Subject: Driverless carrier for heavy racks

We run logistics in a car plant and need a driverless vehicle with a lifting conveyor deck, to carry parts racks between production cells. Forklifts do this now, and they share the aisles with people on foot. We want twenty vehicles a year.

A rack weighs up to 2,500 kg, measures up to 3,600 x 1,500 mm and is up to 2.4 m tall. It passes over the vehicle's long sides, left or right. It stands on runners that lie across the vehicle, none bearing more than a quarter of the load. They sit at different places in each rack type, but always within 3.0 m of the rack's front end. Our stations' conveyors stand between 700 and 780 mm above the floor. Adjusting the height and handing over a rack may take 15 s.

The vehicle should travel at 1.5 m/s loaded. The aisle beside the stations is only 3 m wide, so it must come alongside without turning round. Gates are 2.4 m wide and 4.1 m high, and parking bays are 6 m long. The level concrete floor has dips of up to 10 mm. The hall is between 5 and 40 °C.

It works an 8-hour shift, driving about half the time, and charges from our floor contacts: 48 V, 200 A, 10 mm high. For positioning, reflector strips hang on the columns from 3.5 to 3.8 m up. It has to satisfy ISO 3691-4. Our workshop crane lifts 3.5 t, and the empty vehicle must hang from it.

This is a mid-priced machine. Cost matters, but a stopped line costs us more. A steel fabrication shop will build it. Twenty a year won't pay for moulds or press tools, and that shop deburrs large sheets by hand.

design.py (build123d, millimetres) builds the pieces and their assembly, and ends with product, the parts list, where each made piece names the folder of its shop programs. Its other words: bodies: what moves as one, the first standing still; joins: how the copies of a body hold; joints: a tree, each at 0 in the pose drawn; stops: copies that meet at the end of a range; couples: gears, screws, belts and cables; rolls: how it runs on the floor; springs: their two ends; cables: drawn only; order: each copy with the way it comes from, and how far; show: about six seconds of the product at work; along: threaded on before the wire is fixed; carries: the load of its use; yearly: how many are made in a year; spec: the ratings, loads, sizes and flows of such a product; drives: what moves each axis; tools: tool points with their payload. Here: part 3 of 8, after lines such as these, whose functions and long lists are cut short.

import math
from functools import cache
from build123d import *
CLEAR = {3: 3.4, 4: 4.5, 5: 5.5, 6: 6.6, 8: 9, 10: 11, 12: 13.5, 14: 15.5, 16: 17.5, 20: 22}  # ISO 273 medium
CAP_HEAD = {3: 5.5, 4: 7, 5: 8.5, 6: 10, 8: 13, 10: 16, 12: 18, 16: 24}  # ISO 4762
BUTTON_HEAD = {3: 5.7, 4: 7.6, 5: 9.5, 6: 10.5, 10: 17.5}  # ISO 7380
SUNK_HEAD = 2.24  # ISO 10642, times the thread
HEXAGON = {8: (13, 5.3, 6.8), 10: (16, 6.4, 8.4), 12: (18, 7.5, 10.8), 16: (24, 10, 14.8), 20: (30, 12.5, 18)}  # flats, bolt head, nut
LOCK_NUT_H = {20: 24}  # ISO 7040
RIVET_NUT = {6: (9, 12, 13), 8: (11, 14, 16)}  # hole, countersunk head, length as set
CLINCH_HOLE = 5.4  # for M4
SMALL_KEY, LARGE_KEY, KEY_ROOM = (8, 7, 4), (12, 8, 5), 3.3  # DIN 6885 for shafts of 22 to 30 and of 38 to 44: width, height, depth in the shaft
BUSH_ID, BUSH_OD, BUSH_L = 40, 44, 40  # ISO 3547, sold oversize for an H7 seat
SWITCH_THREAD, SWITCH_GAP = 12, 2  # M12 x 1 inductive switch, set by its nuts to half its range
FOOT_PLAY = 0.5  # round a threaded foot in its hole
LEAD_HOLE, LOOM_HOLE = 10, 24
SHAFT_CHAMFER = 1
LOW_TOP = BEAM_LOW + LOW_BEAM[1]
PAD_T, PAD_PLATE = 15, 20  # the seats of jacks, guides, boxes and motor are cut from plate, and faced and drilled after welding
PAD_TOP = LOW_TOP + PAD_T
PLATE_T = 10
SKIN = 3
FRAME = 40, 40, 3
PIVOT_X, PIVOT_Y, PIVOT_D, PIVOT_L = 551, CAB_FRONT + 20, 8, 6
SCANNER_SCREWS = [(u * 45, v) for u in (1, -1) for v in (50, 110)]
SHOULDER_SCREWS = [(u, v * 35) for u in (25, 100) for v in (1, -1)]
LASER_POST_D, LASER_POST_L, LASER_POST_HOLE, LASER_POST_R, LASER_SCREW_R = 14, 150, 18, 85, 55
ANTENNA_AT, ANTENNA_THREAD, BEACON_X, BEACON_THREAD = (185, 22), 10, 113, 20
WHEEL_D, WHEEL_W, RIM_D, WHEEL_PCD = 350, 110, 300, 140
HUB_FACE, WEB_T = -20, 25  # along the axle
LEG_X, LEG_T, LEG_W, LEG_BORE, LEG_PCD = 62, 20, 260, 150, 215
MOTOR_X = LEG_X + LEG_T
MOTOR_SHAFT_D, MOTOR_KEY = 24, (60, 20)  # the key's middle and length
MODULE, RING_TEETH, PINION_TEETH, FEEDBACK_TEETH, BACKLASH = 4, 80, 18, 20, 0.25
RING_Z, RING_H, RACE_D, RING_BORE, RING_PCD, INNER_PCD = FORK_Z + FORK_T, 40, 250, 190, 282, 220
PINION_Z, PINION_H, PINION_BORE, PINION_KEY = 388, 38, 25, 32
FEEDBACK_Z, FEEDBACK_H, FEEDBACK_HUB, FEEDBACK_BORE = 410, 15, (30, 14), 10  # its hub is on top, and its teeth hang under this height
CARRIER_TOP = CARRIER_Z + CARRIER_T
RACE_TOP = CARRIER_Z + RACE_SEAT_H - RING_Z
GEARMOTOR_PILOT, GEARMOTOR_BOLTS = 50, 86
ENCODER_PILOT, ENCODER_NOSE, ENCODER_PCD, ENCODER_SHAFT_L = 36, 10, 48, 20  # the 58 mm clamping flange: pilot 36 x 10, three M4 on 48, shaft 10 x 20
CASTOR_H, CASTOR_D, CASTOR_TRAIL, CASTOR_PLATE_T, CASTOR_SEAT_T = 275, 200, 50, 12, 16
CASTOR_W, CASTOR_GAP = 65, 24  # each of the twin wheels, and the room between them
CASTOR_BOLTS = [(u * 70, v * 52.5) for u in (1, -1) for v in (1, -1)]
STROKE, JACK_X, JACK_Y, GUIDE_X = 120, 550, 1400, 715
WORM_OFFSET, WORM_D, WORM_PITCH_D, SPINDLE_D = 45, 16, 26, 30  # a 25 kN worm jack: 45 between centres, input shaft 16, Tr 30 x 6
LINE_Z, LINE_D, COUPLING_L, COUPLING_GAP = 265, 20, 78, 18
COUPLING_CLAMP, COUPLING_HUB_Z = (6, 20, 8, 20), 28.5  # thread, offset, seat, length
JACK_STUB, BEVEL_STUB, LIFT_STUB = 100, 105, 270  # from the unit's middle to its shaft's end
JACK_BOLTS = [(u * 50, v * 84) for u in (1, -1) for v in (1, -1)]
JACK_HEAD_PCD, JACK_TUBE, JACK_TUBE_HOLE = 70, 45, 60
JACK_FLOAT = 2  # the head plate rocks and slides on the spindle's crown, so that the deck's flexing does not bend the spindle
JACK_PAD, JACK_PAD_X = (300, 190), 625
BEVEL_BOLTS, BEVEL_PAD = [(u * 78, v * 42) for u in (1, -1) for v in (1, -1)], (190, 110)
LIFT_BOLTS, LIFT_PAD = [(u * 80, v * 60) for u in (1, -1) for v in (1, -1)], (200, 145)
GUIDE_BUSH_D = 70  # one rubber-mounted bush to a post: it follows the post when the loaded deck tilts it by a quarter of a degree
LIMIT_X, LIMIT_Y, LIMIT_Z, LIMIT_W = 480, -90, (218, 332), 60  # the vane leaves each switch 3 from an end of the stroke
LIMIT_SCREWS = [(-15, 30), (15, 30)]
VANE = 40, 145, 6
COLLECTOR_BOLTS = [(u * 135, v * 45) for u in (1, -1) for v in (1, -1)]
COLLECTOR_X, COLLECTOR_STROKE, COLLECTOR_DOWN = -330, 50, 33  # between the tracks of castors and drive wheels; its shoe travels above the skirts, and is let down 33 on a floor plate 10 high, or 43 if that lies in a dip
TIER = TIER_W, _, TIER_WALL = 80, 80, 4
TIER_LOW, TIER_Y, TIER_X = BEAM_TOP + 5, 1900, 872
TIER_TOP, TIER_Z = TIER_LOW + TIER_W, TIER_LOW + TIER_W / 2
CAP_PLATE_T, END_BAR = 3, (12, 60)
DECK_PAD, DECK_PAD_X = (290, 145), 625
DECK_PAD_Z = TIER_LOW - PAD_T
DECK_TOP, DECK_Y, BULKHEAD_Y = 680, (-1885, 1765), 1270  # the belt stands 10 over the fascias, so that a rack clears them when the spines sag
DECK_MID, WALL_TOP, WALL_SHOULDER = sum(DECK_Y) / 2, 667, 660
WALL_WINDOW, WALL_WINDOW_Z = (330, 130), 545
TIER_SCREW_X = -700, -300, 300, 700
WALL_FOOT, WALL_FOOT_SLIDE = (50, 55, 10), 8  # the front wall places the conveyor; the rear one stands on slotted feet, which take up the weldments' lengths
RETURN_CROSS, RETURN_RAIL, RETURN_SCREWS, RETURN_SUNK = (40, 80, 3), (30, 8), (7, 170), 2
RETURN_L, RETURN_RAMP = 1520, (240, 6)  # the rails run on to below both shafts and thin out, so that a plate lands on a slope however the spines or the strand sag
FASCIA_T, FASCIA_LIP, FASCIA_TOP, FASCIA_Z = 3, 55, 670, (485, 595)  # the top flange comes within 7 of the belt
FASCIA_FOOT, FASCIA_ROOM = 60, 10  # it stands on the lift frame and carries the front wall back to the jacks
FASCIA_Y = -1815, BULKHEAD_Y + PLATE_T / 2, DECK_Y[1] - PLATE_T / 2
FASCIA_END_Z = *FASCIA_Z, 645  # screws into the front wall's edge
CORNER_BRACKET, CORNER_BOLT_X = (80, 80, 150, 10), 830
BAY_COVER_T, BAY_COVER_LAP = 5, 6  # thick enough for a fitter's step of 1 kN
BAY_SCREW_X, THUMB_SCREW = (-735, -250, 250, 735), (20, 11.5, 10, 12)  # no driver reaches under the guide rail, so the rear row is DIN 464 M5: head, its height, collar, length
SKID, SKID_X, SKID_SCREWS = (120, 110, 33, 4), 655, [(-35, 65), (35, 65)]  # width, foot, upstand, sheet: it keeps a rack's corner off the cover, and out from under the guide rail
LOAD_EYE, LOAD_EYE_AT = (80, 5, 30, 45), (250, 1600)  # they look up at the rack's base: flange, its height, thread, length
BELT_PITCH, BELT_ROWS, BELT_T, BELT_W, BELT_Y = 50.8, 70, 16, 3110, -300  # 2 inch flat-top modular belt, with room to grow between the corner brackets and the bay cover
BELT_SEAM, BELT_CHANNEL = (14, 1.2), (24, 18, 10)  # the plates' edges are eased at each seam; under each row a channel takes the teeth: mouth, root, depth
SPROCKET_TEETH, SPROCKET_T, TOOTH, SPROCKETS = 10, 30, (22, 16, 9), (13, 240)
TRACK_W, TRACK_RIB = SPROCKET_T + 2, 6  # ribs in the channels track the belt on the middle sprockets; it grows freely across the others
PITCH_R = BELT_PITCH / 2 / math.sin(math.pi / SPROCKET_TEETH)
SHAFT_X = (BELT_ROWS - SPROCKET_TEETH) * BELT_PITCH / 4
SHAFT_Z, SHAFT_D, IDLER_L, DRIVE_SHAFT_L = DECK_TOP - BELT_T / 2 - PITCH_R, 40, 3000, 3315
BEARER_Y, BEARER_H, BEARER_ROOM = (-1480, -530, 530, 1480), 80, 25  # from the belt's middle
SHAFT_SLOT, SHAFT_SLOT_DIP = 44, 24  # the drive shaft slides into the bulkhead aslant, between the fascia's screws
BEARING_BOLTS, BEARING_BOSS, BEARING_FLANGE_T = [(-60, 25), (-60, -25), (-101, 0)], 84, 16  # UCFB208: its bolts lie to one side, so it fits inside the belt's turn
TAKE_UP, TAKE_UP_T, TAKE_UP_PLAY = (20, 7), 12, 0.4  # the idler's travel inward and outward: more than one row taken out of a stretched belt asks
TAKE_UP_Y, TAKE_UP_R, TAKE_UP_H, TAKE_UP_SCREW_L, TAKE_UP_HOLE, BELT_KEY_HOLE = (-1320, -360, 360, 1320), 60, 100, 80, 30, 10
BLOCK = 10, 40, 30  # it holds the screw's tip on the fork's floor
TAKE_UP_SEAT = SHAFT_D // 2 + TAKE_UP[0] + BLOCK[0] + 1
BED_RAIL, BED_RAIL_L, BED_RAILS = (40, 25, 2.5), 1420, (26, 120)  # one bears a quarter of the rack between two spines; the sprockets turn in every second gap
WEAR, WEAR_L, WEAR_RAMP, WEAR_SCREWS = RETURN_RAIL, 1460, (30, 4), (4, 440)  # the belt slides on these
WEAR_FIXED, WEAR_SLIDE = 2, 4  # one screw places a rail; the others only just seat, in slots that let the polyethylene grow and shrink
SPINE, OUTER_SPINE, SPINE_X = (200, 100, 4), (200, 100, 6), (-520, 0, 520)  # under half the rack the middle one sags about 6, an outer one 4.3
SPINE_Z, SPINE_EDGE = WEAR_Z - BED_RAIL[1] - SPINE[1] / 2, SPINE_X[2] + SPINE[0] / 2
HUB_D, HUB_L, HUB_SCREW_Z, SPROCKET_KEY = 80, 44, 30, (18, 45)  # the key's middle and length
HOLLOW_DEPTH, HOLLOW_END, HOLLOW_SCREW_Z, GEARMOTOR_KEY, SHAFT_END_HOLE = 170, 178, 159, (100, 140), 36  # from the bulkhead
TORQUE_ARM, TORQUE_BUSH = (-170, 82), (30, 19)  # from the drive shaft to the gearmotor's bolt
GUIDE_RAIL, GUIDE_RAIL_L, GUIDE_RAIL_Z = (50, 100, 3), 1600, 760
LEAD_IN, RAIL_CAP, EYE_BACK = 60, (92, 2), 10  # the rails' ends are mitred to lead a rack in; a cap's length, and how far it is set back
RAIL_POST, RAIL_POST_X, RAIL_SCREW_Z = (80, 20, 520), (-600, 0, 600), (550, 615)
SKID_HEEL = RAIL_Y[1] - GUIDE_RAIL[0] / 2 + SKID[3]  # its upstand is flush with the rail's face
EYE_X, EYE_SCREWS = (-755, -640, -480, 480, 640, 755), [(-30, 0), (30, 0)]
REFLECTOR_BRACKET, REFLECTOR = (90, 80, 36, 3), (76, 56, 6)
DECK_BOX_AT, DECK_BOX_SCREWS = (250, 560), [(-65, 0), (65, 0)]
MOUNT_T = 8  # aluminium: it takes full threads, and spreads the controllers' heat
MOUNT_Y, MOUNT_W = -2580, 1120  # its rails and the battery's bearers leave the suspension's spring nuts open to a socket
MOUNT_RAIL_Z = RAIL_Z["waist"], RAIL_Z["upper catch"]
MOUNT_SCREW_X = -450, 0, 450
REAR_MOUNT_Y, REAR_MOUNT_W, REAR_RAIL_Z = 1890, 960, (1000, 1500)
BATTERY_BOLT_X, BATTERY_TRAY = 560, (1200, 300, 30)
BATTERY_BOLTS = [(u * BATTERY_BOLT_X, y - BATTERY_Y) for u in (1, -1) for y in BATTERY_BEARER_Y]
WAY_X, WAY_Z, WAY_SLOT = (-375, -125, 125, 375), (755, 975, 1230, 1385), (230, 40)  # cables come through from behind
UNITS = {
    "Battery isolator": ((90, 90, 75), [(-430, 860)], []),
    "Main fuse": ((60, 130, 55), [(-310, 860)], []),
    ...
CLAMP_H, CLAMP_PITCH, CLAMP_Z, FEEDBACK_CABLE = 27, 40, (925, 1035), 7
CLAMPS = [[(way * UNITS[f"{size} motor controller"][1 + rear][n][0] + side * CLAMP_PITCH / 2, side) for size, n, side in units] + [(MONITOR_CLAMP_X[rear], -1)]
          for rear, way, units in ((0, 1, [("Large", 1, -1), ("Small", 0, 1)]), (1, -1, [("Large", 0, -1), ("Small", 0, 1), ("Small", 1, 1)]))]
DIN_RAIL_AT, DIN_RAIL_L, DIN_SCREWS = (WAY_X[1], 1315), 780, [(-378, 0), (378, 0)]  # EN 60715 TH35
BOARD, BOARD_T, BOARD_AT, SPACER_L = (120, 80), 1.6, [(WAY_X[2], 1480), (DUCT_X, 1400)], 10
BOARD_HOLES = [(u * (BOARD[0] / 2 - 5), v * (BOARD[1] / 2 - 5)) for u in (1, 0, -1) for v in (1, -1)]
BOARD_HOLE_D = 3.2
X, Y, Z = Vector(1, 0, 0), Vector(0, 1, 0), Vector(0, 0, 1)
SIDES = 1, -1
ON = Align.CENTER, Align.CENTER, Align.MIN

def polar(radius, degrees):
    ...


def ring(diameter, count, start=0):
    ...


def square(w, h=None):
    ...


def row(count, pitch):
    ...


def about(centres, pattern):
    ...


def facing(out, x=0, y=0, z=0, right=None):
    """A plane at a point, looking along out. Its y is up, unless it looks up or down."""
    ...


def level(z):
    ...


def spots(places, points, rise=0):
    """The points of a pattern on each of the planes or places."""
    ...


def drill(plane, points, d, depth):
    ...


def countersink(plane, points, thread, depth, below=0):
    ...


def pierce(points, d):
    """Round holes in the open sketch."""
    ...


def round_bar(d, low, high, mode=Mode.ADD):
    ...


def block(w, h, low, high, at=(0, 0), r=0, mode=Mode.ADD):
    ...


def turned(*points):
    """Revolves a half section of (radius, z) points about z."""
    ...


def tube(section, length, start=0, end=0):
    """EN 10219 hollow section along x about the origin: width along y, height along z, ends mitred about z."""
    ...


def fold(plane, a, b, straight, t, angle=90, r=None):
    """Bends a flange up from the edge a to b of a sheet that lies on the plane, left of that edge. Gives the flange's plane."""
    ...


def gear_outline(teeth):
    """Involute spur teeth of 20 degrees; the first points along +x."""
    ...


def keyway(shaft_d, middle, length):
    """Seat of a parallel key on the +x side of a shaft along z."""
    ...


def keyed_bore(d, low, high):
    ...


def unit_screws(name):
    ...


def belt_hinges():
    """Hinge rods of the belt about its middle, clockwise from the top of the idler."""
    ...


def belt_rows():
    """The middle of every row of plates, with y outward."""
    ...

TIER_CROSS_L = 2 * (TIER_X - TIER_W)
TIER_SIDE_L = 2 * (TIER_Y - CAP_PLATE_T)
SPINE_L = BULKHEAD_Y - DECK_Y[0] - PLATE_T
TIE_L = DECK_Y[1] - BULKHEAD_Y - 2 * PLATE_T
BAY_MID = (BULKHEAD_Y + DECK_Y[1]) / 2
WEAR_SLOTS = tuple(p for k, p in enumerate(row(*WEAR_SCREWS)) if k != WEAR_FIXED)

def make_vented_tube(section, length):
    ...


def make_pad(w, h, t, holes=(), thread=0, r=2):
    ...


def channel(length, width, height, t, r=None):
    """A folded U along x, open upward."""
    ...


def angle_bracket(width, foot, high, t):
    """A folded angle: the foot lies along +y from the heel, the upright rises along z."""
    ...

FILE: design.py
@cache
def make_limit_bracket():
    with BuildPart() as bracket:
        angle_bracket(LIMIT_W, 45, LIMIT_Z[1] + 18 - LOW_TOP, SKIN)
        drill(level(SKIN), LIMIT_SCREWS, CLEAR[5], SKIN)
        drill(facing(-Y), [(0, z - LOW_TOP) for z in LIMIT_Z], SWITCH_THREAD + FOOT_PLAY, SKIN)
    return bracket.part


# ---------------------------------------------------------------- deck
def make_tier_side():
    return make_vented_tube(TIER, TIER_SIDE_L)


@cache
def make_tier_cross(section):
    _, h, wall = section
    with BuildPart() as cross:
        tube(section, TIER_CROSS_L)
        drill(level(h / 2), row(*RETURN_SCREWS), 4, wall)
    return cross.part


@cache
def make_tier_end():
    with BuildPart() as bar:
        Box(TIER_CROSS_L, *END_BAR)
        drill(facing(-Y, y=-END_BAR[0] / 2), [(x, 0) for x in TIER_SCREW_X], 10, END_BAR[0])
    return bar.part


def make_tier_cap():
    return make_pad(TIER_W, TIER_W, CAP_PLATE_T, r=2 * TIER_WALL)


@cache
def make_deck_pad():
    with BuildPart() as pad:
        with BuildSketch():
            RectangleRounded(*DECK_PAD, 5)
            pierce([(GUIDE_X - DECK_PAD_X, 0)], CLEAR[16])
        extrude(amount=PAD_T)
        drill(level(PAD_T), about([(JACK_X - DECK_PAD_X, 0)], ring(JACK_HEAD_PCD, 4, 45)), CLEAR[8], PAD_T)
    return pad.part


def make_vane():
    return make_pad(*VANE)


def wall_edge_holes(front=False):
    """Tapped holes in the edges of a deck wall, for the fascias and the bay cover."""
    for s in SIDES:
        drill(facing(s * X, s * TIER_X, 0, PLATE_T / 2, right=Y), [(z, 0) for z in (FASCIA_END_Z if front else FASCIA_Z)], 5, 16)
    if not front:
        drill(facing(Y, 0, WALL_TOP, PLATE_T / 2), [(x, 0) for x in BAY_SCREW_X], 5, 16)


def wall_outline(*foot):
    """A deck wall from the corners of its foot; its shoulders lie under the fascias' flanges."""
    neck = TIER_X - FASCIA_LIP
    half = [*foot, (TIER_X, TIER_TOP), (TIER_X, WALL_SHOULDER), (neck, WALL_SHOULDER), (neck, WALL_TOP)]
    Polygon(*half, *[(-x, z) for x, z in half[::-1]], align=None)


@cache
def make_deck_end(front):
    tab = TIER_X - TIER_W - 6
    with BuildPart() as wall:
        with BuildSketch():
            if front:
                wall_outline((tab, TIER_LOW + 15), (tab, TIER_TOP))
                pierce([(x, TIER_Z) for x in TIER_SCREW_X], CLEAR[10])
            else:
                wall_outline()
                with Locations(*about([(0, WALL_WINDOW_Z)], row(2, RAIL_POST_X[2]))):
                    RectangleRounded(*WALL_WINDOW, 20, mode=Mode.SUBTRACT)
        extrude(amount=PLATE_T)
        top = level(PLATE_T)
        drill(top, [(x, z) for x in RAIL_POST_X for z in RAIL_SCREW_Z], 10, PLATE_T)
        if front:
            drill(top, [(s * CORNER_BOLT_X, z) for s in SIDES for z in FASCIA_Z], CLEAR[10], PLATE_T)
            drill(top, about([DECK_BOX_AT], DECK_BOX_SCREWS), 5, PLATE_T)
        wall_edge_holes(front)
    return wall.part


@cache
def make_wall_foot():
    """Its origin is the middle of its slot, and the wall lies toward +y."""
    w, length, t = WALL_FOOT
    with BuildPart() as foot:
        with BuildSketch():
            with Locations((0, (END_BAR[1] - length) / 2)):
                RectangleRounded(w, length, 2)
            SlotCenterToCenter(2 * WALL_FOOT_SLIDE, CLEAR[10], rotation=90, mode=Mode.SUBTRACT)
        extrude(amount=t)
    return foot.part


@cache
def make_bulkhead():
    with BuildPart() as wall:
        with BuildSketch():
            wall_outline()
            with Locations(*about([(0, WALL_WINDOW_Z)], row(2, SPINE_X[2]))):
                RectangleRounded(SPINE_X[2] - SPINE[0] - 40, WALL_WINDOW[1], 20, mode=Mode.SUBTRACT)
            with Locations(Vector(SHAFT_X, SHAFT_Z) + Vector(polar(TIER_X - SHAFT_X, -SHAFT_SLOT_DIP))):
                SlotCenterToCenter(2 * (TIER_X - SHAFT_X), SHAFT_SLOT, rotation=-SHAFT_SLOT_DIP, mode=Mode.SUBTRACT)
        extrude(amount=PLATE_T)
        drill(level(PLATE_T), [(SHAFT_X + TORQUE_ARM[0], SHAFT_Z - TORQUE_ARM[1])], 12, PLATE_T)
        wall_edge_holes()
    return wall.part


def make_spine():
    return make_vented_tube(SPINE, SPINE_L)


def make_outer_spine():
    return make_vented_tube(OUTER_SPINE, SPINE_L)


def make_bay_tie():
    return make_vented_tube(FRAME, TIE_L)


@cache
def make_bed_rail():
    _, h, wall = BED_RAIL
    with BuildPart() as rail:
        tube(BED_RAIL, BED_RAIL_L)
        drill(level(h / 2), row(*WEAR_SCREWS), 4, wall)
    return rail.part


@cache
def make_slide_rail(section, length, ramp, screws, slots=()):
    """A polyethylene bar with a slope on each end; its screws lie well under the running face."""
    (w, high), (run, drop) = section, ramp
    half = [(length / 2, 0), (length / 2, high - drop), (length / 2 - run, high)]
    with BuildPart() as rail:
        with BuildSketch(Plane.XZ):
            Polygon(*half, *[(-x, z) for x, z in half[::-1]], align=None)
        extrude(amount=w / 2, both=True)
        if slots:
            with BuildSketch():
                with Locations(*slots):
                    SlotCenterToCenter(2 * WEAR_SLIDE, CLEAR[4])
            extrude(amount=high, mode=Mode.SUBTRACT)
            mouths = rail.faces().sort_by(Axis.Z)[-1].inner_wires()
            chamfer(mouths.edges(), (SUNK_HEAD * 4 - CLEAR[4]) / 2 + RETURN_SUNK)
        countersink(level(high), [p for p in row(*screws) if p not in slots], 4, high, RETURN_SUNK)
    return rail.part


def make_wear_rail():
    return make_slide_rail(WEAR, WEAR_L, WEAR_RAMP, WEAR_SCREWS, WEAR_SLOTS)


def make_return_rail():
    return make_slide_rail(RETURN_RAIL, RETURN_L, RETURN_RAMP, RETURN_SCREWS)


@cache
def make_shaft_bearer():
    """From an outer spine to just short of the shaft, which is its origin."""
    length = SHAFT_X - SPINE_EDGE - BEARER_ROOM
    with BuildPart() as bearer:
        block(length, BEARER_H, -PLATE_T / 2, PLATE_T / 2, at=(-BEARER_ROOM - length / 2, 0), r=2)
        drill(level(PLATE_T / 2), BEARING_BOLTS, 10, PLATE_T)
    return bearer.part


@cache
def make_take_up_frame():
    """A fork that the idler shaft slides in; its round nose stays inside the belt's turn."""
    with BuildPart() as frame:
        with BuildSketch():
            with Locations((-TAKE_UP[0], 0)):
                Circle(TAKE_UP_R)
                Rectangle(2 * TAKE_UP_R, TAKE_UP_H, mode=Mode.INTERSECT)
                Rectangle(SHAFT_X - SPINE_EDGE - TAKE_UP[0], TAKE_UP_H, align=(Align.MAX, Align.CENTER))
            with Locations((-TAKE_UP_SEAT, 0)):
                Rectangle(2 * TAKE_UP_R, SHAFT_D + TAKE_UP_PLAY, align=(Align.MIN, Align.CENTER), mode=Mode.SUBTRACT)
        extrude(amount=TAKE_UP_T / 2, both=True)
    return frame.part


@cache
def make_idler_shaft():
    with BuildPart() as shaft:
        Cylinder(SHAFT_D / 2, IDLER_L)
        drill(facing(X, SHAFT_D / 2), [(0, y) for y in TAKE_UP_Y], 12, SHAFT_D)
    return shaft.part


@cache
def make_tension_block():
    with BuildPart() as piece:
        Box(*BLOCK)
        drill(facing(X, BLOCK[0] / 2), [(0, 0)], CLEAR[12], BLOCK[0])
    return piece.part


@cache
def make_fascia(side):
    """It lies on its face: x runs along the deck from its middle, y up from the lift frame."""
    bend, half = 2 * FASCIA_T, (DECK_Y[1] - DECK_Y[0]) / 2
    high, holes = FASCIA_TOP - TIER_TOP - bend, lambda y, zs=FASCIA_Z: [(side * (DECK_MID - y), z - TIER_TOP) for z in zs]
    foot = sorted(side * (DECK_MID - y) for y in (DECK_Y[0] + PLATE_T + FASCIA_ROOM, BULKHEAD_Y - FASCIA_ROOM))
    with BuildPart() as fascia:
        with BuildSketch():
            Polygon((-half, bend), (half, bend), (half, high), (-half, high), align=None)
            pierce(holes(FASCIA_Y[0]), CLEAR[10])
            pierce(holes(FASCIA_Y[1]), CLEAR[5])
            with Locations(*holes(DECK_Y[0], FASCIA_END_Z), *holes(DECK_Y[1])):
                SlotCenterToCenter(PLATE_T, CLEAR[5], mode=Mode.SUBTRACT)
            if side < 0:
                pierce([p for y in TAKE_UP_Y for p in holes(BELT_Y + y, [SHAFT_Z])], TAKE_UP_HOLE)
        extrude(amount=FASCIA_T)
        fold(Plane.XY, (half, high), (-half, high), FASCIA_LIP - bend, FASCIA_T)
        fold(Plane.XY, (foot[0], bend), (foot[1], bend), FASCIA_FOOT - bend, FASCIA_T)
    return fascia.part


@cache
def make_corner_bracket():
    across, along, high, t = CORNER_BRACKET
    rows = [z - sum(FASCIA_Z) / 2 for z in FASCIA_Z]
    with BuildPart() as bracket:
        with BuildSketch():
            Polygon((0, 0), (across, 0), (across, t), (t, t), (t, along), (0, along), align=None)
        extrude(amount=high / 2, both=True)
        drill(facing(-Y, TIER_X - CORNER_BOLT_X), [(0, z) for z in rows], 10, t)
        drill(facing(-X, 0, FASCIA_Y[0] - DECK_Y[0] - PLATE_T), [(0, z) for z in rows], 10, t)
    return bracket.part


@cache
def make_bay_cover():
    half = (DECK_Y[1] - BULKHEAD_Y) / 2 + BAY_COVER_LAP
    with BuildPart() as cover:
        with BuildSketch():
            RectangleRounded(2 * (TIER_X - FASCIA_LIP), 2 * half, 2)
            with Locations(*[(x, half) for x in RAIL_POST_X]):
                Rectangle(RAIL_POST[0] + 4, 2 * BAY_COVER_LAP + 1, mode=Mode.SUBTRACT)
            pierce([(x, s * (TIE_L + PLATE_T) / 2) for x in BAY_SCREW_X for s in SIDES], CLEAR[5])
            pierce([(s * LOAD_EYE_AT[0], LOAD_EYE_AT[1] - BAY_MID) for s in SIDES], LOAD_EYE[2] + FOOT_PLAY)
        extrude(amount=BAY_COVER_T)
        drill(level(BAY_COVER_T), [(s * SKID_X + u, SKID_HEEL - v - BAY_MID) for s in SIDES for u, v in SKID_SCREWS], 4, BAY_COVER_T)
    return cover.part


@cache
def make_skid_plate():
    *_, t = SKID
    with BuildPart() as plate:
        angle_bracket(*SKID)
        countersink(level(t), SKID_SCREWS, 4, t)
    return plate.part


@cache
def make_guide_rail(front):
    """Its +y side faces the rack."""
    (_, h, wall), eyes = GUIDE_RAIL, [(x, -EYE_BACK) for x in EYE_X]
    with BuildPart() as rail:
        tube(GUIDE_RAIL, GUIDE_RAIL_L, LEAD_IN, -LEAD_IN)
        drill(level(h / 2), about(eyes, EYE_SCREWS), 4, wall)
        if front:
            drill(level(h / 2), eyes, LEAD_HOLE, wall)
            drill(facing(-Z, z=-h / 2), [(DECK_BOX_AT[0], 0)], LOOM_HOLE, wall)
    return rail.part


def make_rail_cap():
    return make_pad(RAIL_CAP[0], GUIDE_RAIL[1], CAP_PLATE_T, r=2 * GUIDE_RAIL[2])


@cache
def make_rail_post():
    w, t, low = RAIL_POST
    with BuildPart() as post:
        Box(w, GUIDE_RAIL_Z - GUIDE_RAIL[1] / 2 - low, t, align=(Align.CENTER, Align.MIN, Align.MIN))
        drill(level(t), [(0, z - low) for z in RAIL_SCREW_Z], CLEAR[10], t)
    return post.part

@cache
def make_reflector_bracket():
    w, high, foot, t = REFLECTOR_BRACKET
    with BuildPart() as bracket:
        angle_bracket(w, foot, high, t)
        drill(level(t), about([(0, foot / 2)], EYE_SCREWS), CLEAR[4], t)
    return bracket.part


# ---------------------------------------------------------------- electrics
@cache
def make_battery_tray():
    with BuildPart() as tray:
        channel(*BATTERY_TRAY, SKIN)
        drill(level(SKIN), BATTERY_BOLTS, CLEAR[8], SKIN)
    return tray.part


@cache
def make_mounting_plate(rear):
    """x as seen from its front, y is the height."""
    width, rails = (REAR_MOUNT_W, REAR_RAIL_Z) if rear else (MOUNT_W, MOUNT_RAIL_Z)
    tapped = [p for name, unit in UNITS.items() for p in about(unit[1 + rear], unit_screws(name))]
    with BuildPart() as plate:
        with BuildSketch():
            with Locations((0, sum(rails) / 2)):
                RectangleRounded(width, rails[1] - rails[0] + FRAME[1], 5)
            pierce([(x, z) for x in MOUNT_SCREW_X for z in rails], CLEAR[6])
            if not rear:
                with Locations(*[(x, z) for z in WAY_Z for x in WAY_X]):
                    SlotOverall(*WAY_SLOT, mode=Mode.SUBTRACT)
        extrude(amount=MOUNT_T)
        drill(level(MOUNT_T), tapped + ([] if rear else about([DIN_RAIL_AT], DIN_SCREWS)), 5, MOUNT_T)
        drill(level(MOUNT_T), about([BOARD_AT[rear]], BOARD_HOLES), 3, MOUNT_T)
        drill(level(MOUNT_T), [(-x if rear else x, CLAMP_Z[rear]) for x, _ in CLAMPS[rear]], 4, MOUNT_T)
    return plate.part


@cache
def make_io_board():
    with BuildPart() as board:
        with BuildSketch():
            Rectangle(*BOARD)
            pierce(BOARD_HOLES, BOARD_HOLE_D)
        extrude(amount=BOARD_T)
    return board.part


# ---------------------------------------------------------------- bought: fasteners
def shank(d, length):
    turned((0, -length), (0.4 * d, -length), (d / 2, 0.1 * d - length), (d / 2, 0), (0, 0))


def hexagon(flats, low, high, mode=Mode.ADD):
    with BuildSketch(Plane.XY.offset(low)) as outline:
        RegularPolygon(flats / 2, 6, major_radius=False)
    extrude(outline.sketch, amount=high - low, mode=mode)


@cache
def make_cap_screw(d, length):
    with BuildPart() as screw:
        shank(d, length)
        round_bar(CAP_HEAD[d], 0, d)
        hexagon(0.8 * d, 0.45 * d, d, Mode.SUBTRACT)
    return screw.part


@cache
def make_button_screw(d, length):
    r, high = BUTTON_HEAD[d] / 2, 0.55 * d
    with BuildPart() as screw:
        shank(d, length)
        turned((0, 0), (r, 0), (r, 0.3 * high), (0.45 * d, high), (0, high))
        hexagon(0.62 * d, 0.3 * high, high, Mode.SUBTRACT)
    return screw.part


@cache
def make_sunk_screw(d, length):
    r = SUNK_HEAD * d / 2
    with BuildPart() as screw:
        shank(d, length)
        turned((0, 0), (r, 0), (d / 2, d / 2 - r), (0, d / 2 - r))
        hexagon(0.62 * d, -0.4 * d, 0, Mode.SUBTRACT)
    return screw.part


@cache
def make_bolt(d, length):
    with BuildPart() as bolt:
        shank(d, length)
        hexagon(HEXAGON[d][0], 0, HEXAGON[d][1])
    return bolt.part


@cache
def make_nut(d, flats=None, high=None):
    with BuildPart() as nut:
        hexagon(flats or HEXAGON[d][0], 0, high or HEXAGON[d][2])
        round_bar(d, 0, 2 * d, Mode.SUBTRACT)
    return nut.part


@cache
def make_lock_nut(d):
    flats, _, high = HEXAGON[d]
    with BuildPart() as nut:
        hexagon(flats, 0, high)
        round_bar(0.94 * flats, high, LOCK_NUT_H[d])
        round_bar(d, 0, 2 * d, Mode.SUBTRACT)
    return nut.part


@cache
def make_rivet_nut(d):
    """As set, less the collar that folds behind the wall."""
    (hole, head, length), r = RIVET_NUT[d], d / 2
    with BuildPart() as nut:
        turned((r + 0.6, 0), (head / 2, 0), (hole / 2, (hole - head) / 2), (hole / 2, 0.4 - length), (hole / 2 - 0.4, -length), (r, -length), (r, d - length), (r + 0.6, d - length))
    return nut.part


@cache
def make_clinch_nut():
    with BuildPart() as nut:
        turned((2, -0.9), (CLINCH_HOLE / 2, -0.9), (CLINCH_HOLE / 2, 0), (3.95, 0), (3.95, 2), (2, 2))
    return nut.part


@cache
def make_ring(bore, outside, high):
    with BuildPart() as piece:
        round_bar(outside, 0, high)
        round_bar(bore, 0, high, Mode.SUBTRACT)
    return piece.part


@cache
def make_set_screw(d, length):
    with BuildPart() as screw:
        shank(d, length)
        hexagon(d / 2, -d / 2, 0, Mode.SUBTRACT)
    return screw.part


@cache
def make_key(length, size=SMALL_KEY):
    width, high, _ = size
    with BuildPart() as key:
        with BuildSketch():
            SlotOverall(length, width)
        extrude(amount=high)
    return key.part


@cache
def make_shoulder_screw(shoulder, length):
    with BuildPart() as screw:
        shank(6, length)
        round_bar(PIVOT_D, 0, shoulder + 0.3)
        round_bar(13, shoulder + 0.3, shoulder + 5.8)
        hexagon(4, shoulder + 2.5, shoulder + 5.8, Mode.SUBTRACT)
    return screw.part


SPACER_M = 3  # both threads, major diameter
SPACER_PITCH = 0.5  # thread pitch
SPACER_STUD = 6  # stud length
SPACER_AF = 5.5  # width across flats
SPACER_DEPTH = 6  # female thread depth


def make_spacer_standoff():
    up, down = (Align.CENTER, Align.CENTER, Align.MIN), (Align.CENTER, Align.CENTER, Align.MAX)
    with BuildPart() as standoff:
        Cylinder(0.59 * SPACER_AF, SPACER_L, align=up)
        chamfer(standoff.edges().filter_by(GeomType.CIRCLE), 0.08 * SPACER_AF)  # turned ends, which cut the hexagon's corners
        with BuildSketch():
            RegularPolygon(SPACER_AF / 2, 6, major_radius=False, rotation=30)
        extrude(amount=SPACER_L, mode=Mode.INTERSECT)
        with Locations((0, 0, SPACER_L)):
            Cylinder(SPACER_M / 2, SPACER_DEPTH, align=down, mode=Mode.SUBTRACT)  # female thread, at its major diameter
        Cylinder(SPACER_M / 2 - 0.65 * SPACER_PITCH, 1.5 * SPACER_PITCH, align=down)  # undercut
        with Locations((0, 0, -1.5 * SPACER_PITCH)):
            Cylinder(SPACER_M / 2, SPACER_STUD - 1.5 * SPACER_PITCH, align=down)  # stud
        chamfer(standoff.edges().group_by(Axis.Z)[0], 0.6 * SPACER_PITCH)
    return standoff.part


# ---------------------------------------------------------------- bought: running gear
@cache
def make_tyre(d, rim, w):
    with BuildPart() as tyre:
        turned((rim / 2, -w / 2), (d / 2 - 4, -w / 2), (d / 2, 6 - w / 2), (d / 2, w / 2 - 6), (d / 2 - 4, w / 2), (rim / 2, w / 2))
    return tyre.part


@cache
def make_wheel_centre():
    r, w, web = RIM_D / 2, WHEEL_W / 2, HUB_FACE - WEB_T
    with BuildPart() as centre:
        turned((50, web), (r - 15, web), (r - 12, -w), (r, -w), (r, w), (r - 12, w), (r - 15, HUB_FACE), (50, HUB_FACE))
        drill(level(HUB_FACE), ring(WHEEL_PCD, 8), CLEAR[12], WEB_T)
        drill(level(HUB_FACE), ring(WHEEL_PCD + 50, 2, 22.5), 10, WEB_T)  # jacking holes
    return centre.part


@cache
def make_reducer_housing():
    with BuildPart() as housing:
        turned((45.1, 5), (95, 5), (100, 10), (100, LEG_X - 15), (120, LEG_X - 15), (120, LEG_X), (LEG_BORE / 2 - 0.04, LEG_X), (LEG_BORE / 2 - 0.04, MOTOR_X - 2),
               (LEG_BORE / 2 - 1, MOTOR_X - 1), (55, MOTOR_X - 1), (55, MOTOR_X - 6), (20.1, MOTOR_X - 6), (20.1, 40.5), (45.1, 40.5))
        drill(level(LEG_X), ring(LEG_PCD, 8), 10, 15)
    return housing.part


@cache
def make_reducer_output():
    with BuildPart() as flange:
        turned((0, HUB_FACE - 12), (49, HUB_FACE - 12), (49.95, HUB_FACE - 11), (49.95, HUB_FACE), (90, HUB_FACE), (90, 4.5), (45, 4.5), (45, 40), (0, 40))
        drill(level(4.5), ring(WHEEL_PCD, 8), 12, 4.5 - HUB_FACE)
    return flange.part


@cache
def make_reducer_sun():
    with BuildPart() as sun:
        round_bar(40, 40.1, MOTOR_X - 6)
        keyed_bore(MOTOR_SHAFT_D, 48, MOTOR_X)
    return sun.part


MOTOR_L, BRAKE_L, TAIL_L = 155, 48, 28


@cache
def make_traction_motor():
    end = MOTOR_X + MOTOR_L
    with BuildPart() as motor:
        with BuildSketch(Plane.XY.offset(MOTOR_X)):
            Circle(90)
            for angle in (22.5, 112.5):
                SlotCenterToCenter(LEG_PCD, 26, rotation=angle)
            pierce(ring(LEG_PCD, 4, 22.5), CLEAR[10])
        extrude(amount=12)
        round_bar(180, MOTOR_X, end)
        round_bar(109.9, MOTOR_X - 5, MOTOR_X)
        for z in range(MOTOR_X + 30, end - 15, 18):  # cooling grooves
            round_bar(182, z, z + 8, Mode.SUBTRACT)
            round_bar(166, z, z + 8)
        block(60, 50, end - 85, end - 10, at=(0, 100), r=6)  # terminal box
        round_bar(106, MOTOR_X + 25, end - 25, Mode.SUBTRACT)
        round_bar(MOTOR_SHAFT_D + 0.2, MOTOR_X - 5, end, Mode.SUBTRACT)
    return motor.part


@cache
def make_traction_rotor():
    end = MOTOR_X + MOTOR_L
    with BuildPart() as rotor:
        round_bar(MOTOR_SHAFT_D, 48, end + BRAKE_L + 15)
        round_bar(104, MOTOR_X + 26, end - 26)
        keyway(MOTOR_SHAFT_D, *MOTOR_KEY)
    return rotor.part


@cache
def make_traction_brake():
    with BuildPart() as brake:
        bore = MOTOR_SHAFT_D / 2 + 0.1
        turned((bore, 0), (65, 0), (65, 7), (58, 7), (58, 16), (65, 16), (65, BRAKE_L - 3), (62, BRAKE_L), (bore, BRAKE_L))
    return brake.part


@cache
def make_traction_encoder():
    with BuildPart() as encoder:
        round_bar(58, 0, TAIL_L)
        round_bar(MOTOR_SHAFT_D + 0.2, 0, 16, Mode.SUBTRACT)
    return encoder.part


@cache
def make_slewing_gear():
    with BuildPart() as gear:
        extrude(gear_outline(RING_TEETH), amount=RING_H, dir=Z)
        round_bar(RACE_D, 0, RING_H, Mode.SUBTRACT)
        drill(level(RING_H), ring(RING_PCD, 8, 22.5), CLEAR[10], RING_H)
        drill(level(RING_H), ring(RING_PCD, 8, 22.5), 17.5, 11)
        round_bar(RACE_D + 8, 16, 28, Mode.SUBTRACT)  # raceway
    return gear.part


@cache
def make_slewing_race():
    with BuildPart() as race:
        round_bar(RACE_D - 0.2, 5, RACE_TOP)
        round_bar(RACE_D + 7.8, 16.05, 27.95)  # the balls
        round_bar(RING_BORE, 0, RACE_TOP, Mode.SUBTRACT)
        drill(level(RACE_TOP), ring(INNER_PCD, 8, 22.5), 10, 26)
    return race.part


@cache
def make_steering_gearmotor():
    with BuildPart() as case:
        block(GEARMOTOR_BOLTS + 24, GEARMOTOR_BOLTS + 24, 0, 12, r=10)
        drill(level(12), square(GEARMOTOR_BOLTS), CLEAR[8], 12)
        round_bar(GEARMOTOR_PILOT - 0.06, -10, 0)
        round_bar(96, 12, 125)
        block(80, 80, 125, 255, r=12)
        round_bar(70, 255, 280)
        block(36, 30, 205, 245, at=(0, -50), r=4)  # plugs
        round_bar(32.2, -10, 30, Mode.SUBTRACT)
    return case.part


@cache
def make_steering_output():
    seat = PINION_Z + PINION_H - CARRIER_TOP
    with BuildPart() as shaft:
        round_bar(32, seat, 30)
        round_bar(PINION_BORE - 0.02, seat - PINION_H + 1, seat)
        keyway(PINION_BORE, seat - PINION_H / 2, PINION_KEY)
        drill(facing(-Z, z=seat - PINION_H + 1), [(0, 0)], 8, 22)
    return shaft.part


@cache
def make_steering_encoder():
    with BuildPart() as encoder:
        round_bar(ENCODER_PILOT - 0.06, -ENCODER_NOSE, 0)
        round_bar(58, 0, 55)
        round_bar(14, 55, 70)
        round_bar(FEEDBACK_BORE + 0.1, -ENCODER_NOSE, 15, Mode.SUBTRACT)
        drill(facing(-Z), ring(ENCODER_PCD, 3), 4, 9)
    return encoder.part


@cache
def make_encoder_shaft():
    low = -ENCODER_NOSE - ENCODER_SHAFT_L
    with BuildPart() as shaft:
        round_bar(FEEDBACK_BORE - 0.03, low, 15)
        block(2, FEEDBACK_BORE, low, low + ENCODER_SHAFT_L - 2, at=(FEEDBACK_BORE / 2, 0), mode=Mode.SUBTRACT)
    return shaft.part


@cache
def make_proximity_switch():
    with BuildPart() as switch:
        round_bar(SWITCH_THREAD, 0, 72)
        round_bar(10, 72, 90)
    return switch.part


@cache
def make_castor_plate():
    with BuildPart() as plate:
        block(175, 140, -CASTOR_PLATE_T, 0, r=15)
        drill(level(0), CASTOR_BOLTS, CLEAR[16], CASTOR_PLATE_T)
        round_bar(124, -30, -CASTOR_PLATE_T)
        round_bar(40, -40, -30)
        round_bar(56, -46, -40)
    return plate.part


def castor_axle(y=0):
    return facing(Y, -CASTOR_TRAIL, y, CASTOR_D / 2 - CASTOR_H)


@cache
def make_castor_fork():
    axle, half = (-CASTOR_TRAIL, CASTOR_D / 2 - CASTOR_H), CASTOR_GAP / 2 + CASTOR_W
    with BuildPart() as fork:
        round_bar(120, -54, -30.04)
        with BuildSketch(Plane.XZ):
            Polygon((-58, -54), (axle[0] - 32, axle[1]), (axle[0] + 32, axle[1]), (50, -54), align=None)
            with Locations(axle):
                Circle(32)
        extrude(amount=CASTOR_GAP / 2 - 0.1, both=True)
        with Locations(castor_axle()):
            Cylinder(12.5, 2 * half + 8)
        with Locations(castor_axle(half + 2.1), castor_axle(-half - 2.1)):
            Cylinder(20, 4)
        round_bar(40.1, -40, -30, Mode.SUBTRACT)
        round_bar(56.2, -46.2, -39.96, Mode.SUBTRACT)
    return fork.part


@cache
def make_castor_wheel():
    r, w = CASTOR_D / 2, CASTOR_W / 2
    half = [(12.55, w), (30, w), (34, 9), (r - 26, 9), (r - 22, w), (r - 3, w), (r, w - 4)]
    with BuildPart() as wheel:
        turned(*[(u, -z) for u, z in half], *half[::-1])
    return wheel.part


# ---------------------------------------------------------------- bought: lift and conveyor
LINE_H, BALLS_Z = LINE_Z - PAD_TOP, 21


def lying(way, d, start, end, at=(0, 0, 0), mode=Mode.ADD):
    """A cylinder along a level axis."""
    with Locations(facing(way, *at).offset(start)):
        Cylinder(d / 2, end - start, align=ON, mode=mode)


@cache
def make_jack_housing():
    worm, wheel = (0, WORM_OFFSET, LINE_H), 2 * WORM_OFFSET - WORM_PITCH_D
    with BuildPart() as housing:
        block(130, JACK_PAD[1], 0, 15, r=10)
        drill(level(15), JACK_BOLTS, CLEAR[10], 15)
        turned((0, 0), (52, 0), (52, 95), (36, 100), (36, 110), (0, 110))
        block(JACK_TUBE, JACK_TUBE, -STROKE - 18, 0, r=6)
        lying(X, 50, -62, 62, worm)
        round_bar(SPINDLE_D + 0.2, 0, 110, Mode.SUBTRACT)
        round_bar(44.1, 19.95, 100.05, Mode.SUBTRACT)
        round_bar(wheel, LINE_H - 14.05, LINE_H + 14.05, Mode.SUBTRACT)
        block(JACK_TUBE - 5, JACK_TUBE - 5, -STROKE - 15, 0, r=3.5, mode=Mode.SUBTRACT)
        lying(X, WORM_D + 0.1, -62, 62, worm, Mode.SUBTRACT)
        lying(X, WORM_PITCH_D + 0.2, -25.05, 25.05, worm, Mode.SUBTRACT)
    return housing.part


@cache
def make_jack_worm():
    with BuildPart() as worm:
        Cylinder(WORM_D / 2, 2 * JACK_STUB)
        Cylinder(WORM_PITCH_D / 2, 50)
    return worm.part


@cache
def make_jack_wheel():
    """The worm wheel is the load nut; its teeth and the worm's are drawn as their pitch cylinders."""
    with BuildPart() as wheel:
        round_bar(44, 20, 100)
        round_bar(2 * WORM_OFFSET - WORM_PITCH_D - 0.4, LINE_H - 14, LINE_H + 14)
        round_bar(SPINDLE_D + 0.1, 20, 100, Mode.SUBTRACT)
    return wheel.part


@cache
def make_jack_screw():
    """A square collar in the housing's tube keeps it from turning, and ends its stroke."""
    crown, r = DECK_PAD_Z - PAD_TOP - 10, SPINDLE_D / 2
    with BuildPart() as screw:
        with BuildSketch(Plane.XZ):
            with BuildLine():
                Polyline((0, crown), (0, -STROKE), (r, -STROKE), (r, crown - 14), (r + 5, crown - 14), (r + 5, crown - 1))
                TangentArc((0, crown), (r + 5, crown - 1), tangent=(1, 0))
            make_face()
        revolve(axis=Axis.Z)
        block(JACK_TUBE - 5.4, JACK_TUBE - 5.4, -STROKE - 10, -STROKE, r=4)
    return screw.part


@cache
def make_jack_head():
    neck = SPINDLE_D / 2 + JACK_FLOAT
    with BuildPart() as head:
        turned((neck, -30), (27, -30), (27, -15), (45, -15), (45, 0), (0, 0), (0, -10), (neck + 5, -10), (neck + 5, -25), (neck, -25))
        drill(level(0), ring(JACK_HEAD_PCD, 4, 45), 8, 15)
    return head.part


@cache
def make_guide_bush():
    """Lined inner sleeve, rubber and outer sleeve are drawn as one."""
    bore, r = BUSH_ID / 2, GUIDE_BUSH_D / 2
    end = [(bore, 0), (bore + 3, 0), (bore + 3, 2), (bore + 6, 5), (r - 6, 5), (r - 3, 2), (r - 3, 0), (r, 0)]
    with BuildPart() as bush:
        turned(*end, *[(u, BUSH_L - z) for u, z in end[::-1]])
    return bush.part


@cache
def make_bevel_housing():
    middle = 0, 0, LINE_H
    with BuildPart() as housing:
        block(184, 108, 0, 12, r=8)
        drill(level(12), BEVEL_BOLTS, CLEAR[10], 12)
        block(120, 120, 0, 125, r=10)
        lying(X, 80, -68, 68, middle)
        lying(Y, 80, 0, 68, middle)
        block(88.2, 88.2, LINE_H - 44, LINE_H + 44, mode=Mode.SUBTRACT)
        lying(X, LINE_D + 0.1, -68, 68, middle, Mode.SUBTRACT)
        lying(Y, LINE_D + 0.1, 0, 68, middle, Mode.SUBTRACT)
    return housing.part


@cache
def make_bevel_gear(tail):
    """A shaft with the pitch cone of its gear; the cone's apex is the origin."""
    r = LINE_D / 2
    with BuildPart() as gear:
        turned((0, tail), (r, tail), (r, 24), (23.9, 24), (37.9, 38), (32, 44), (r, 44), (r, BEVEL_STUB), (0, BEVEL_STUB))
    return gear.part


@cache
def make_lift_motor():
    middle = 0, 0, LINE_H
    with BuildPart() as motor:
        block(190, 144, 0, 12, r=8)
        drill(level(12), LIFT_BOLTS, CLEAR[10], 12)
        with BuildSketch(facing(Y, *middle)):
            RectangleRounded(130, 2 * LINE_H, 14)
        extrude(amount=165, both=True)
        lying(Y, 122, 165, 228, middle)  # brake
        lying(Y, 84, -200, -165, middle)  # encoder
        block(40, 80, 50, 115, at=(-80, 0), r=5)  # terminal box
        lying(Y, 86, -130, 130, middle, Mode.SUBTRACT)
        lying(Y, LINE_D + 0.1, -200, 228, middle, Mode.SUBTRACT)
    return motor.part


@cache
def make_lift_rotor():
    with BuildPart() as rotor:
        Cylinder(LINE_D / 2, 2 * LIFT_STUB)
        Cylinder(42, 259.8)
    return rotor.part


def clamping_hub(clamp, z, width):
    """A slit on the +x side of a hub, and the hole of the screw across it."""
    thread, offset, seat, length = clamp
    block(2 * offset, 1.5, z - width / 2, z + width / 2, at=(offset, 0), mode=Mode.SUBTRACT)
    drill(facing(Y, offset, seat + length, z), [(0, 0)], CAP_HEAD[thread] + 1, length)
    drill(facing(Y, offset, seat, z), [(0, 0)], CLEAR[thread], seat)
    drill(facing(Y, offset, 0, z), [(0, 0)], thread, length)


@cache
def make_coupling(bore=LINE_D):
    """The hub on +z has this bore."""
    half, spider = COUPLING_L / 2, COUPLING_GAP / 2
    with BuildPart() as coupling:
        turned((0, -spider), (LINE_D / 2, -spider), (LINE_D / 2, -half), (27.5, -half), (27.5, -spider), (26, -spider), (26, spider), (27.5, spider), (27.5, half),
               (bore / 2, half), (bore / 2, spider), (0, spider))
        for s in SIDES:
            clamping_hub(COUPLING_CLAMP, s * COUPLING_HUB_Z, 21)
    return coupling.part


@cache
def make_collector():
    with BuildPart() as collector:
        block(300, 120, 0, 10, r=8)
        drill(level(10), COLLECTOR_BOLTS, CLEAR[8], 10)
        block(230, 110, 10, 10 + COLLECTOR_STROKE, r=6)
        block(200.2, 96.2, 2, 8 + COLLECTOR_STROKE, r=4, mode=Mode.SUBTRACT)
        block(190.2, 90.2, 2, 10 + COLLECTOR_STROKE, r=4, mode=Mode.SUBTRACT)
    return collector.part


@cache
def make_collector_shoe():
    with BuildPart() as shoe:
        block(200, 96, 2, 8, r=4)
        block(190, 90, 8, 50, r=4)
        for s in SIDES:
            block(180, 25, 50, 62, at=(0, s * 30), r=4)  # sprung contacts
    return shoe.part


def bearing_seat(middle):
    round_bar(51.9, middle - 30, middle + 30, Mode.SUBTRACT)
    round_bar(66.1, middle - 6.05, middle + 6.05, Mode.SUBTRACT)


@cache
def make_bearing_housing():
    with BuildPart() as housing:
        with BuildSketch():
            Circle(50)
            with Locations(*BEARING_BOLTS):
                Circle(14)
            Polygon((0, 39), (-60, 39), (-109, 11), (-109, -11), (-60, -39), (0, -39), align=None)
            pierce(BEARING_BOLTS, 12)
        extrude(amount=BEARING_FLANGE_T, dir=Z)
        round_bar(BEARING_BOSS, BEARING_FLANGE_T, 32)
        bearing_seat(BALLS_Z)
    return housing.part


def grub_seats():
    return [facing(Vector(polar(1, angle)), *polar(SHAFT_D / 2 + 6, angle), 43).location for angle in (0, 120)]  # both bear beside the keyway


@cache
def make_bearing_ring():
    with BuildPart() as inner:
        round_bar(51.8, 2, 51.2)
        round_bar(66, BALLS_Z - 6, BALLS_Z + 6)  # the balls
        round_bar(SHAFT_D, 0, 52, Mode.SUBTRACT)
        drill(grub_seats(), [(0, 0)], 6, 8)
    return inner.part


@cache
def make_drive_shaft():
    """Keyed bar; z runs aft from its front end. One keyway takes all its keys, so the sprockets run in step."""
    width, high, sink = LARGE_KEY
    with BuildPart() as shaft:
        Cylinder(SHAFT_D / 2, DRIVE_SHAFT_L, align=ON)
        chamfer(shaft.edges().filter_by(GeomType.CIRCLE), SHAFT_CHAMFER)
        block(high, width, 0, DRIVE_SHAFT_L, at=(SHAFT_D / 2 - sink + high / 2, 0), mode=Mode.SUBTRACT)
        drill(level(DRIVE_SHAFT_L), [(0, 0)], 12, SHAFT_END_HOLE)
    return shaft.part


def sprocket_plate():
    """A flat for each row of the belt, with a tooth on it."""
    flat, (root, tip, high) = PITCH_R * math.cos(math.pi / SPROCKET_TEETH) - BELT_T / 2 - 0.1, TOOTH
    with BuildSketch(Plane.XY.offset(-SPROCKET_T / 2)) as teeth:
        RegularPolygon(flat / math.cos(math.pi / SPROCKET_TEETH), SPROCKET_TEETH)
        with PolarLocations(flat, SPROCKET_TEETH, 180 / SPROCKET_TEETH):
            Polygon((-1, -root / 2), (high, -tip / 2), (high, tip / 2), (-1, root / 2), align=None)
    extrude(teeth.sketch, amount=SPROCKET_T)


@cache
def make_sprocket():
    with BuildPart() as sprocket:
        sprocket_plate()
        round_bar(HUB_D, 0, HUB_L)
        keyed_bore(SHAFT_D, -SPROCKET_T, HUB_L)
        drill(facing(X, HUB_D / 2, 0, HUB_SCREW_Z), [(0, 0)], 8, HUB_D / 2)
    return sprocket.part


@cache
def make_idler_sprocket():
    with BuildPart() as sprocket:
        sprocket_plate()
        bearing_seat(0)
    return sprocket.part


@cache
def make_plate_belt():
    """Its rows of plates are drawn as one, with straight seams and without their rods"""
    (seam, sunk), (mouth, root, deep) = BELT_SEAM, BELT_CHANNEL
    with BuildSketch() as line:
        Polygon(*[(p.X, p.Y) for p in belt_hinges()[::-1] if abs(p.X) > SHAFT_X - 1], align=None)
    outer, inner = offset(line.sketch, BELT_T / 2), offset(line.sketch, -BELT_T / 2, kind=Kind.INTERSECTION)
    with BuildPart() as belt:
        with BuildSketch():
            add(outer)
            add(inner, mode=Mode.SUBTRACT)
            with Locations(*spots(belt_rows(), [((BELT_PITCH - seam) / 2 - 1, BELT_T / 2)])):
                Polygon((0, -sunk), (seam, sunk), (-seam, sunk), align=None, mode=Mode.SUBTRACT)
        extrude(amount=BELT_W / 2, both=True)
        with BuildSketch() as channels:
            with Locations(*spots(belt_rows(), [(0, -BELT_T / 2)])):
                Polygon((mouth / 2, -1), (root / 2, deep), (-root / 2, deep), (-mouth / 2, -1), align=None)
        extrude(amount=TRACK_W / 2, both=True, mode=Mode.SUBTRACT)
        for s in SIDES:
            extrude(Pos(0, 0, s * (TRACK_W / 2 + TRACK_RIB)) * channels.sketch, amount=BELT_W / 2, dir=s * Z, mode=Mode.SUBTRACT)
        drill(facing(-X, -SHAFT_X - PITCH_R - BELT_T / 2), [(0, y) for y in TAKE_UP_Y], BELT_KEY_HOLE, 2 * BELT_T)
    return belt.part


@cache
def make_conveyor_gearmotor():
    axis = 0, 0, 85
    with BuildPart() as case:
        block(215, 144, 14, 150, at=(-22.5, 0), r=35)
        with BuildSketch(Plane.XY.offset(2)):
            SlotCenterPoint((TORQUE_ARM[0] + 40, TORQUE_ARM[1] - 25), TORQUE_ARM, 46)
            pierce([TORQUE_ARM], TORQUE_BUSH[0])
        extrude(amount=TORQUE_BUSH[1] - 4)
        lying(-X, 130, 128, 380, axis)
        lying(-X, 116, 380, 435, axis)  # brake
        lying(-X, 60, 435, 470, axis)  # encoder
        block(90, 70, 140, 195, at=(-290, 0), r=6)  # terminal box
        round_bar(60.1, 0, 165, Mode.SUBTRACT)
        round_bar(90.2, 69.95, 110.05, Mode.SUBTRACT)
    return case.part


@cache
def make_hollow_shaft():
    with BuildPart() as shaft:
        turned((CLEAR[12] / 2, 10), (30, 10), (30, 70), (45, 70), (45, 110), (30, 110), (30, HOLLOW_END), (CLEAR[12] / 2, HOLLOW_END))
        keyed_bore(SHAFT_D, 10, HOLLOW_DEPTH)
        drill(facing(X, 30, 0, HOLLOW_SCREW_Z), [(0, 0)], 6, 10)
    return shaft.part


# ---------------------------------------------------------------- bought: sensors and fittings
@cache
def make_floor_scanner():
    """It hangs head down; its origin is on the back face, in the scan plane."""
    with BuildPart() as scanner:
        block(130, 98, 0, 160, at=(0, 81), r=6)
        block(70, 62, 0, 30, at=(0, 4), r=4)
        with Locations(facing(-Y, 0, 32, 100, right=X)):
            Cone(62, 52, 66, align=ON)
        drill(facing(-Z, right=-X), SCANNER_SCREWS, 6, 12)
    return scanner.part


@cache
def make_shoulder_scanner():
    """It hangs under z = 0 and looks out along x."""
    axis = 0, 0, -68
    with BuildPart() as scanner:
        with BuildSketch(Plane.YZ.offset(2)):
            with Locations((0, -65)):
                SlotOverall(130, 108, rotation=90)
            with Locations((0, -32)):
                RectangleRounded(108, 64, 8)
        extrude(amount=122)
        with Locations(facing(X, *axis).offset(124)):
            Cone(42, 50, 55, align=ON)
        lying(X, 104, 179, 203, axis)
        lying(X, 40, 200, 203, axis, Mode.SUBTRACT)
        for s in SIDES:
            drill(facing(s * Y, 55, s * 54, -45), [(0, 0)], 50, 1.5)  # display
        drill(level(0), SHOULDER_SCREWS, 5, 10)
    return scanner.part


@cache
def make_laser_body():
    with BuildPart() as body:
        with BuildSketch(Plane.XZ):
            with BuildLine():
                Polyline((47, 100), (0, 100), (0, 0), (76, 0), (76, 14))
                ThreePointArc((76, 14), (54, 52), (47, 100))
            make_face()
        revolve(axis=Axis.Z)
        drill(facing(-Z, right=-X), ring(2 * LASER_SCREW_R, 3, 90), 6, 12)
    return body.part


@cache
def make_laser_head():
    with BuildPart() as head:
        turned((0, 0), (47, 0), (51, 52), (48, 60), (0, 60))
    return head.part


@cache
def make_antenna():
    with BuildPart() as antenna:
        turned((0, -30), (4, -30), (4, -12), (ANTENNA_THREAD / 2, -12), (ANTENNA_THREAD / 2, 0), (9, 0), (9, 12), (7, 16), (7, 70), (4, 152), (0, 152))
    return antenna.part


@cache
def make_beacon():
    with BuildPart() as beacon:
        turned((0, -14), (BEACON_THREAD / 2, -14), (BEACON_THREAD / 2, 0), (36, 0), (36, 24), (34, 26), (32, 100), (22, 113), (0, 115))
    return beacon.part


@cache
def make_hole_plug(d, wall):
    r = d / 2 - 0.1
    with BuildPart() as plug:
        turned((0, 3), (r + 2, 3), (r + 4, 0), (r, 0), (r, -wall), (r + 0.7, -wall), (r - 0.5, -11), (r - 1.5, -11), (r - 1.5, 1), (0, 1))
    return plug.part


@cache
def make_grommet():
    r, ribs = LEAD_HOLE / 2, [(0, -0.8), (0.4, -0.8), (0, -1.8), (0.4, -1.8), (-0.5, -4)]
    with BuildPart() as grommet:
        turned((2.2, 2), (r + 2, 2), (r + 3, 0), (r, 0), *[(r + u, z) for u, z in ribs], (2.2, -4))
    return grommet.part


@cache
def make_cable_bush(d, wall):
    r = d / 2 - 0.1
    with BuildPart() as bush:
        turned((r - 1.5, 2), (r + 2, 2), (r + 3, 0), (r, 0), (r, -wall), (r + 0.7, -wall), (r - 0.5, -wall - 5), (r - 1.5, -wall - 5))
    return bush.part


@cache
def make_slot_bush():
    w, h = WAY_SLOT[0] - 0.4, WAY_SLOT[1] - 0.4
    with BuildPart() as bush:
        block(w + 8, h + 8, 0, 2, r=h / 2 + 3.9)
        block(w, h, -MOUNT_T - 6, 0, r=h / 2 - 0.1)
        with BuildSketch(Plane.YZ):
            Polygon((-h / 2 - 0.7, -MOUNT_T), (-h / 2 + 0.1, -MOUNT_T - 6), (h / 2 - 0.1, -MOUNT_T - 6), (h / 2 + 0.7, -MOUNT_T), align=None)  # barbs
        extrude(amount=60, both=True)
        block(w - 3, h - 3, -MOUNT_T - 6, 2, r=h / 2 - 1.6, mode=Mode.SUBTRACT)
    return bush.part


@cache
def make_cable_clamp(cores):
    """Its two halves are drawn as one."""
    high, bores = CLAMP_H + 13, [(d, u - CLAMP_PITCH / 2) for d, u in (*cores, (FEEDBACK_CABLE, CLAMP_PITCH))]
    left, right = min(bores[0][1], 0) - 12, bores[-1][1] + 12
    with BuildPart() as clamp:
        block(right - left, 16, 0, high, at=((left + right) / 2, 0), r=3)
        for d, u in bores:
            lying(Y, d + 0.2, -8, 8, (u, 0, CLAMP_H), Mode.SUBTRACT)
        drill(level(high), [(0, 0)], CLEAR[4], high)
        drill(level(high), [(0, 0)], 8, 10)
    return clamp.part
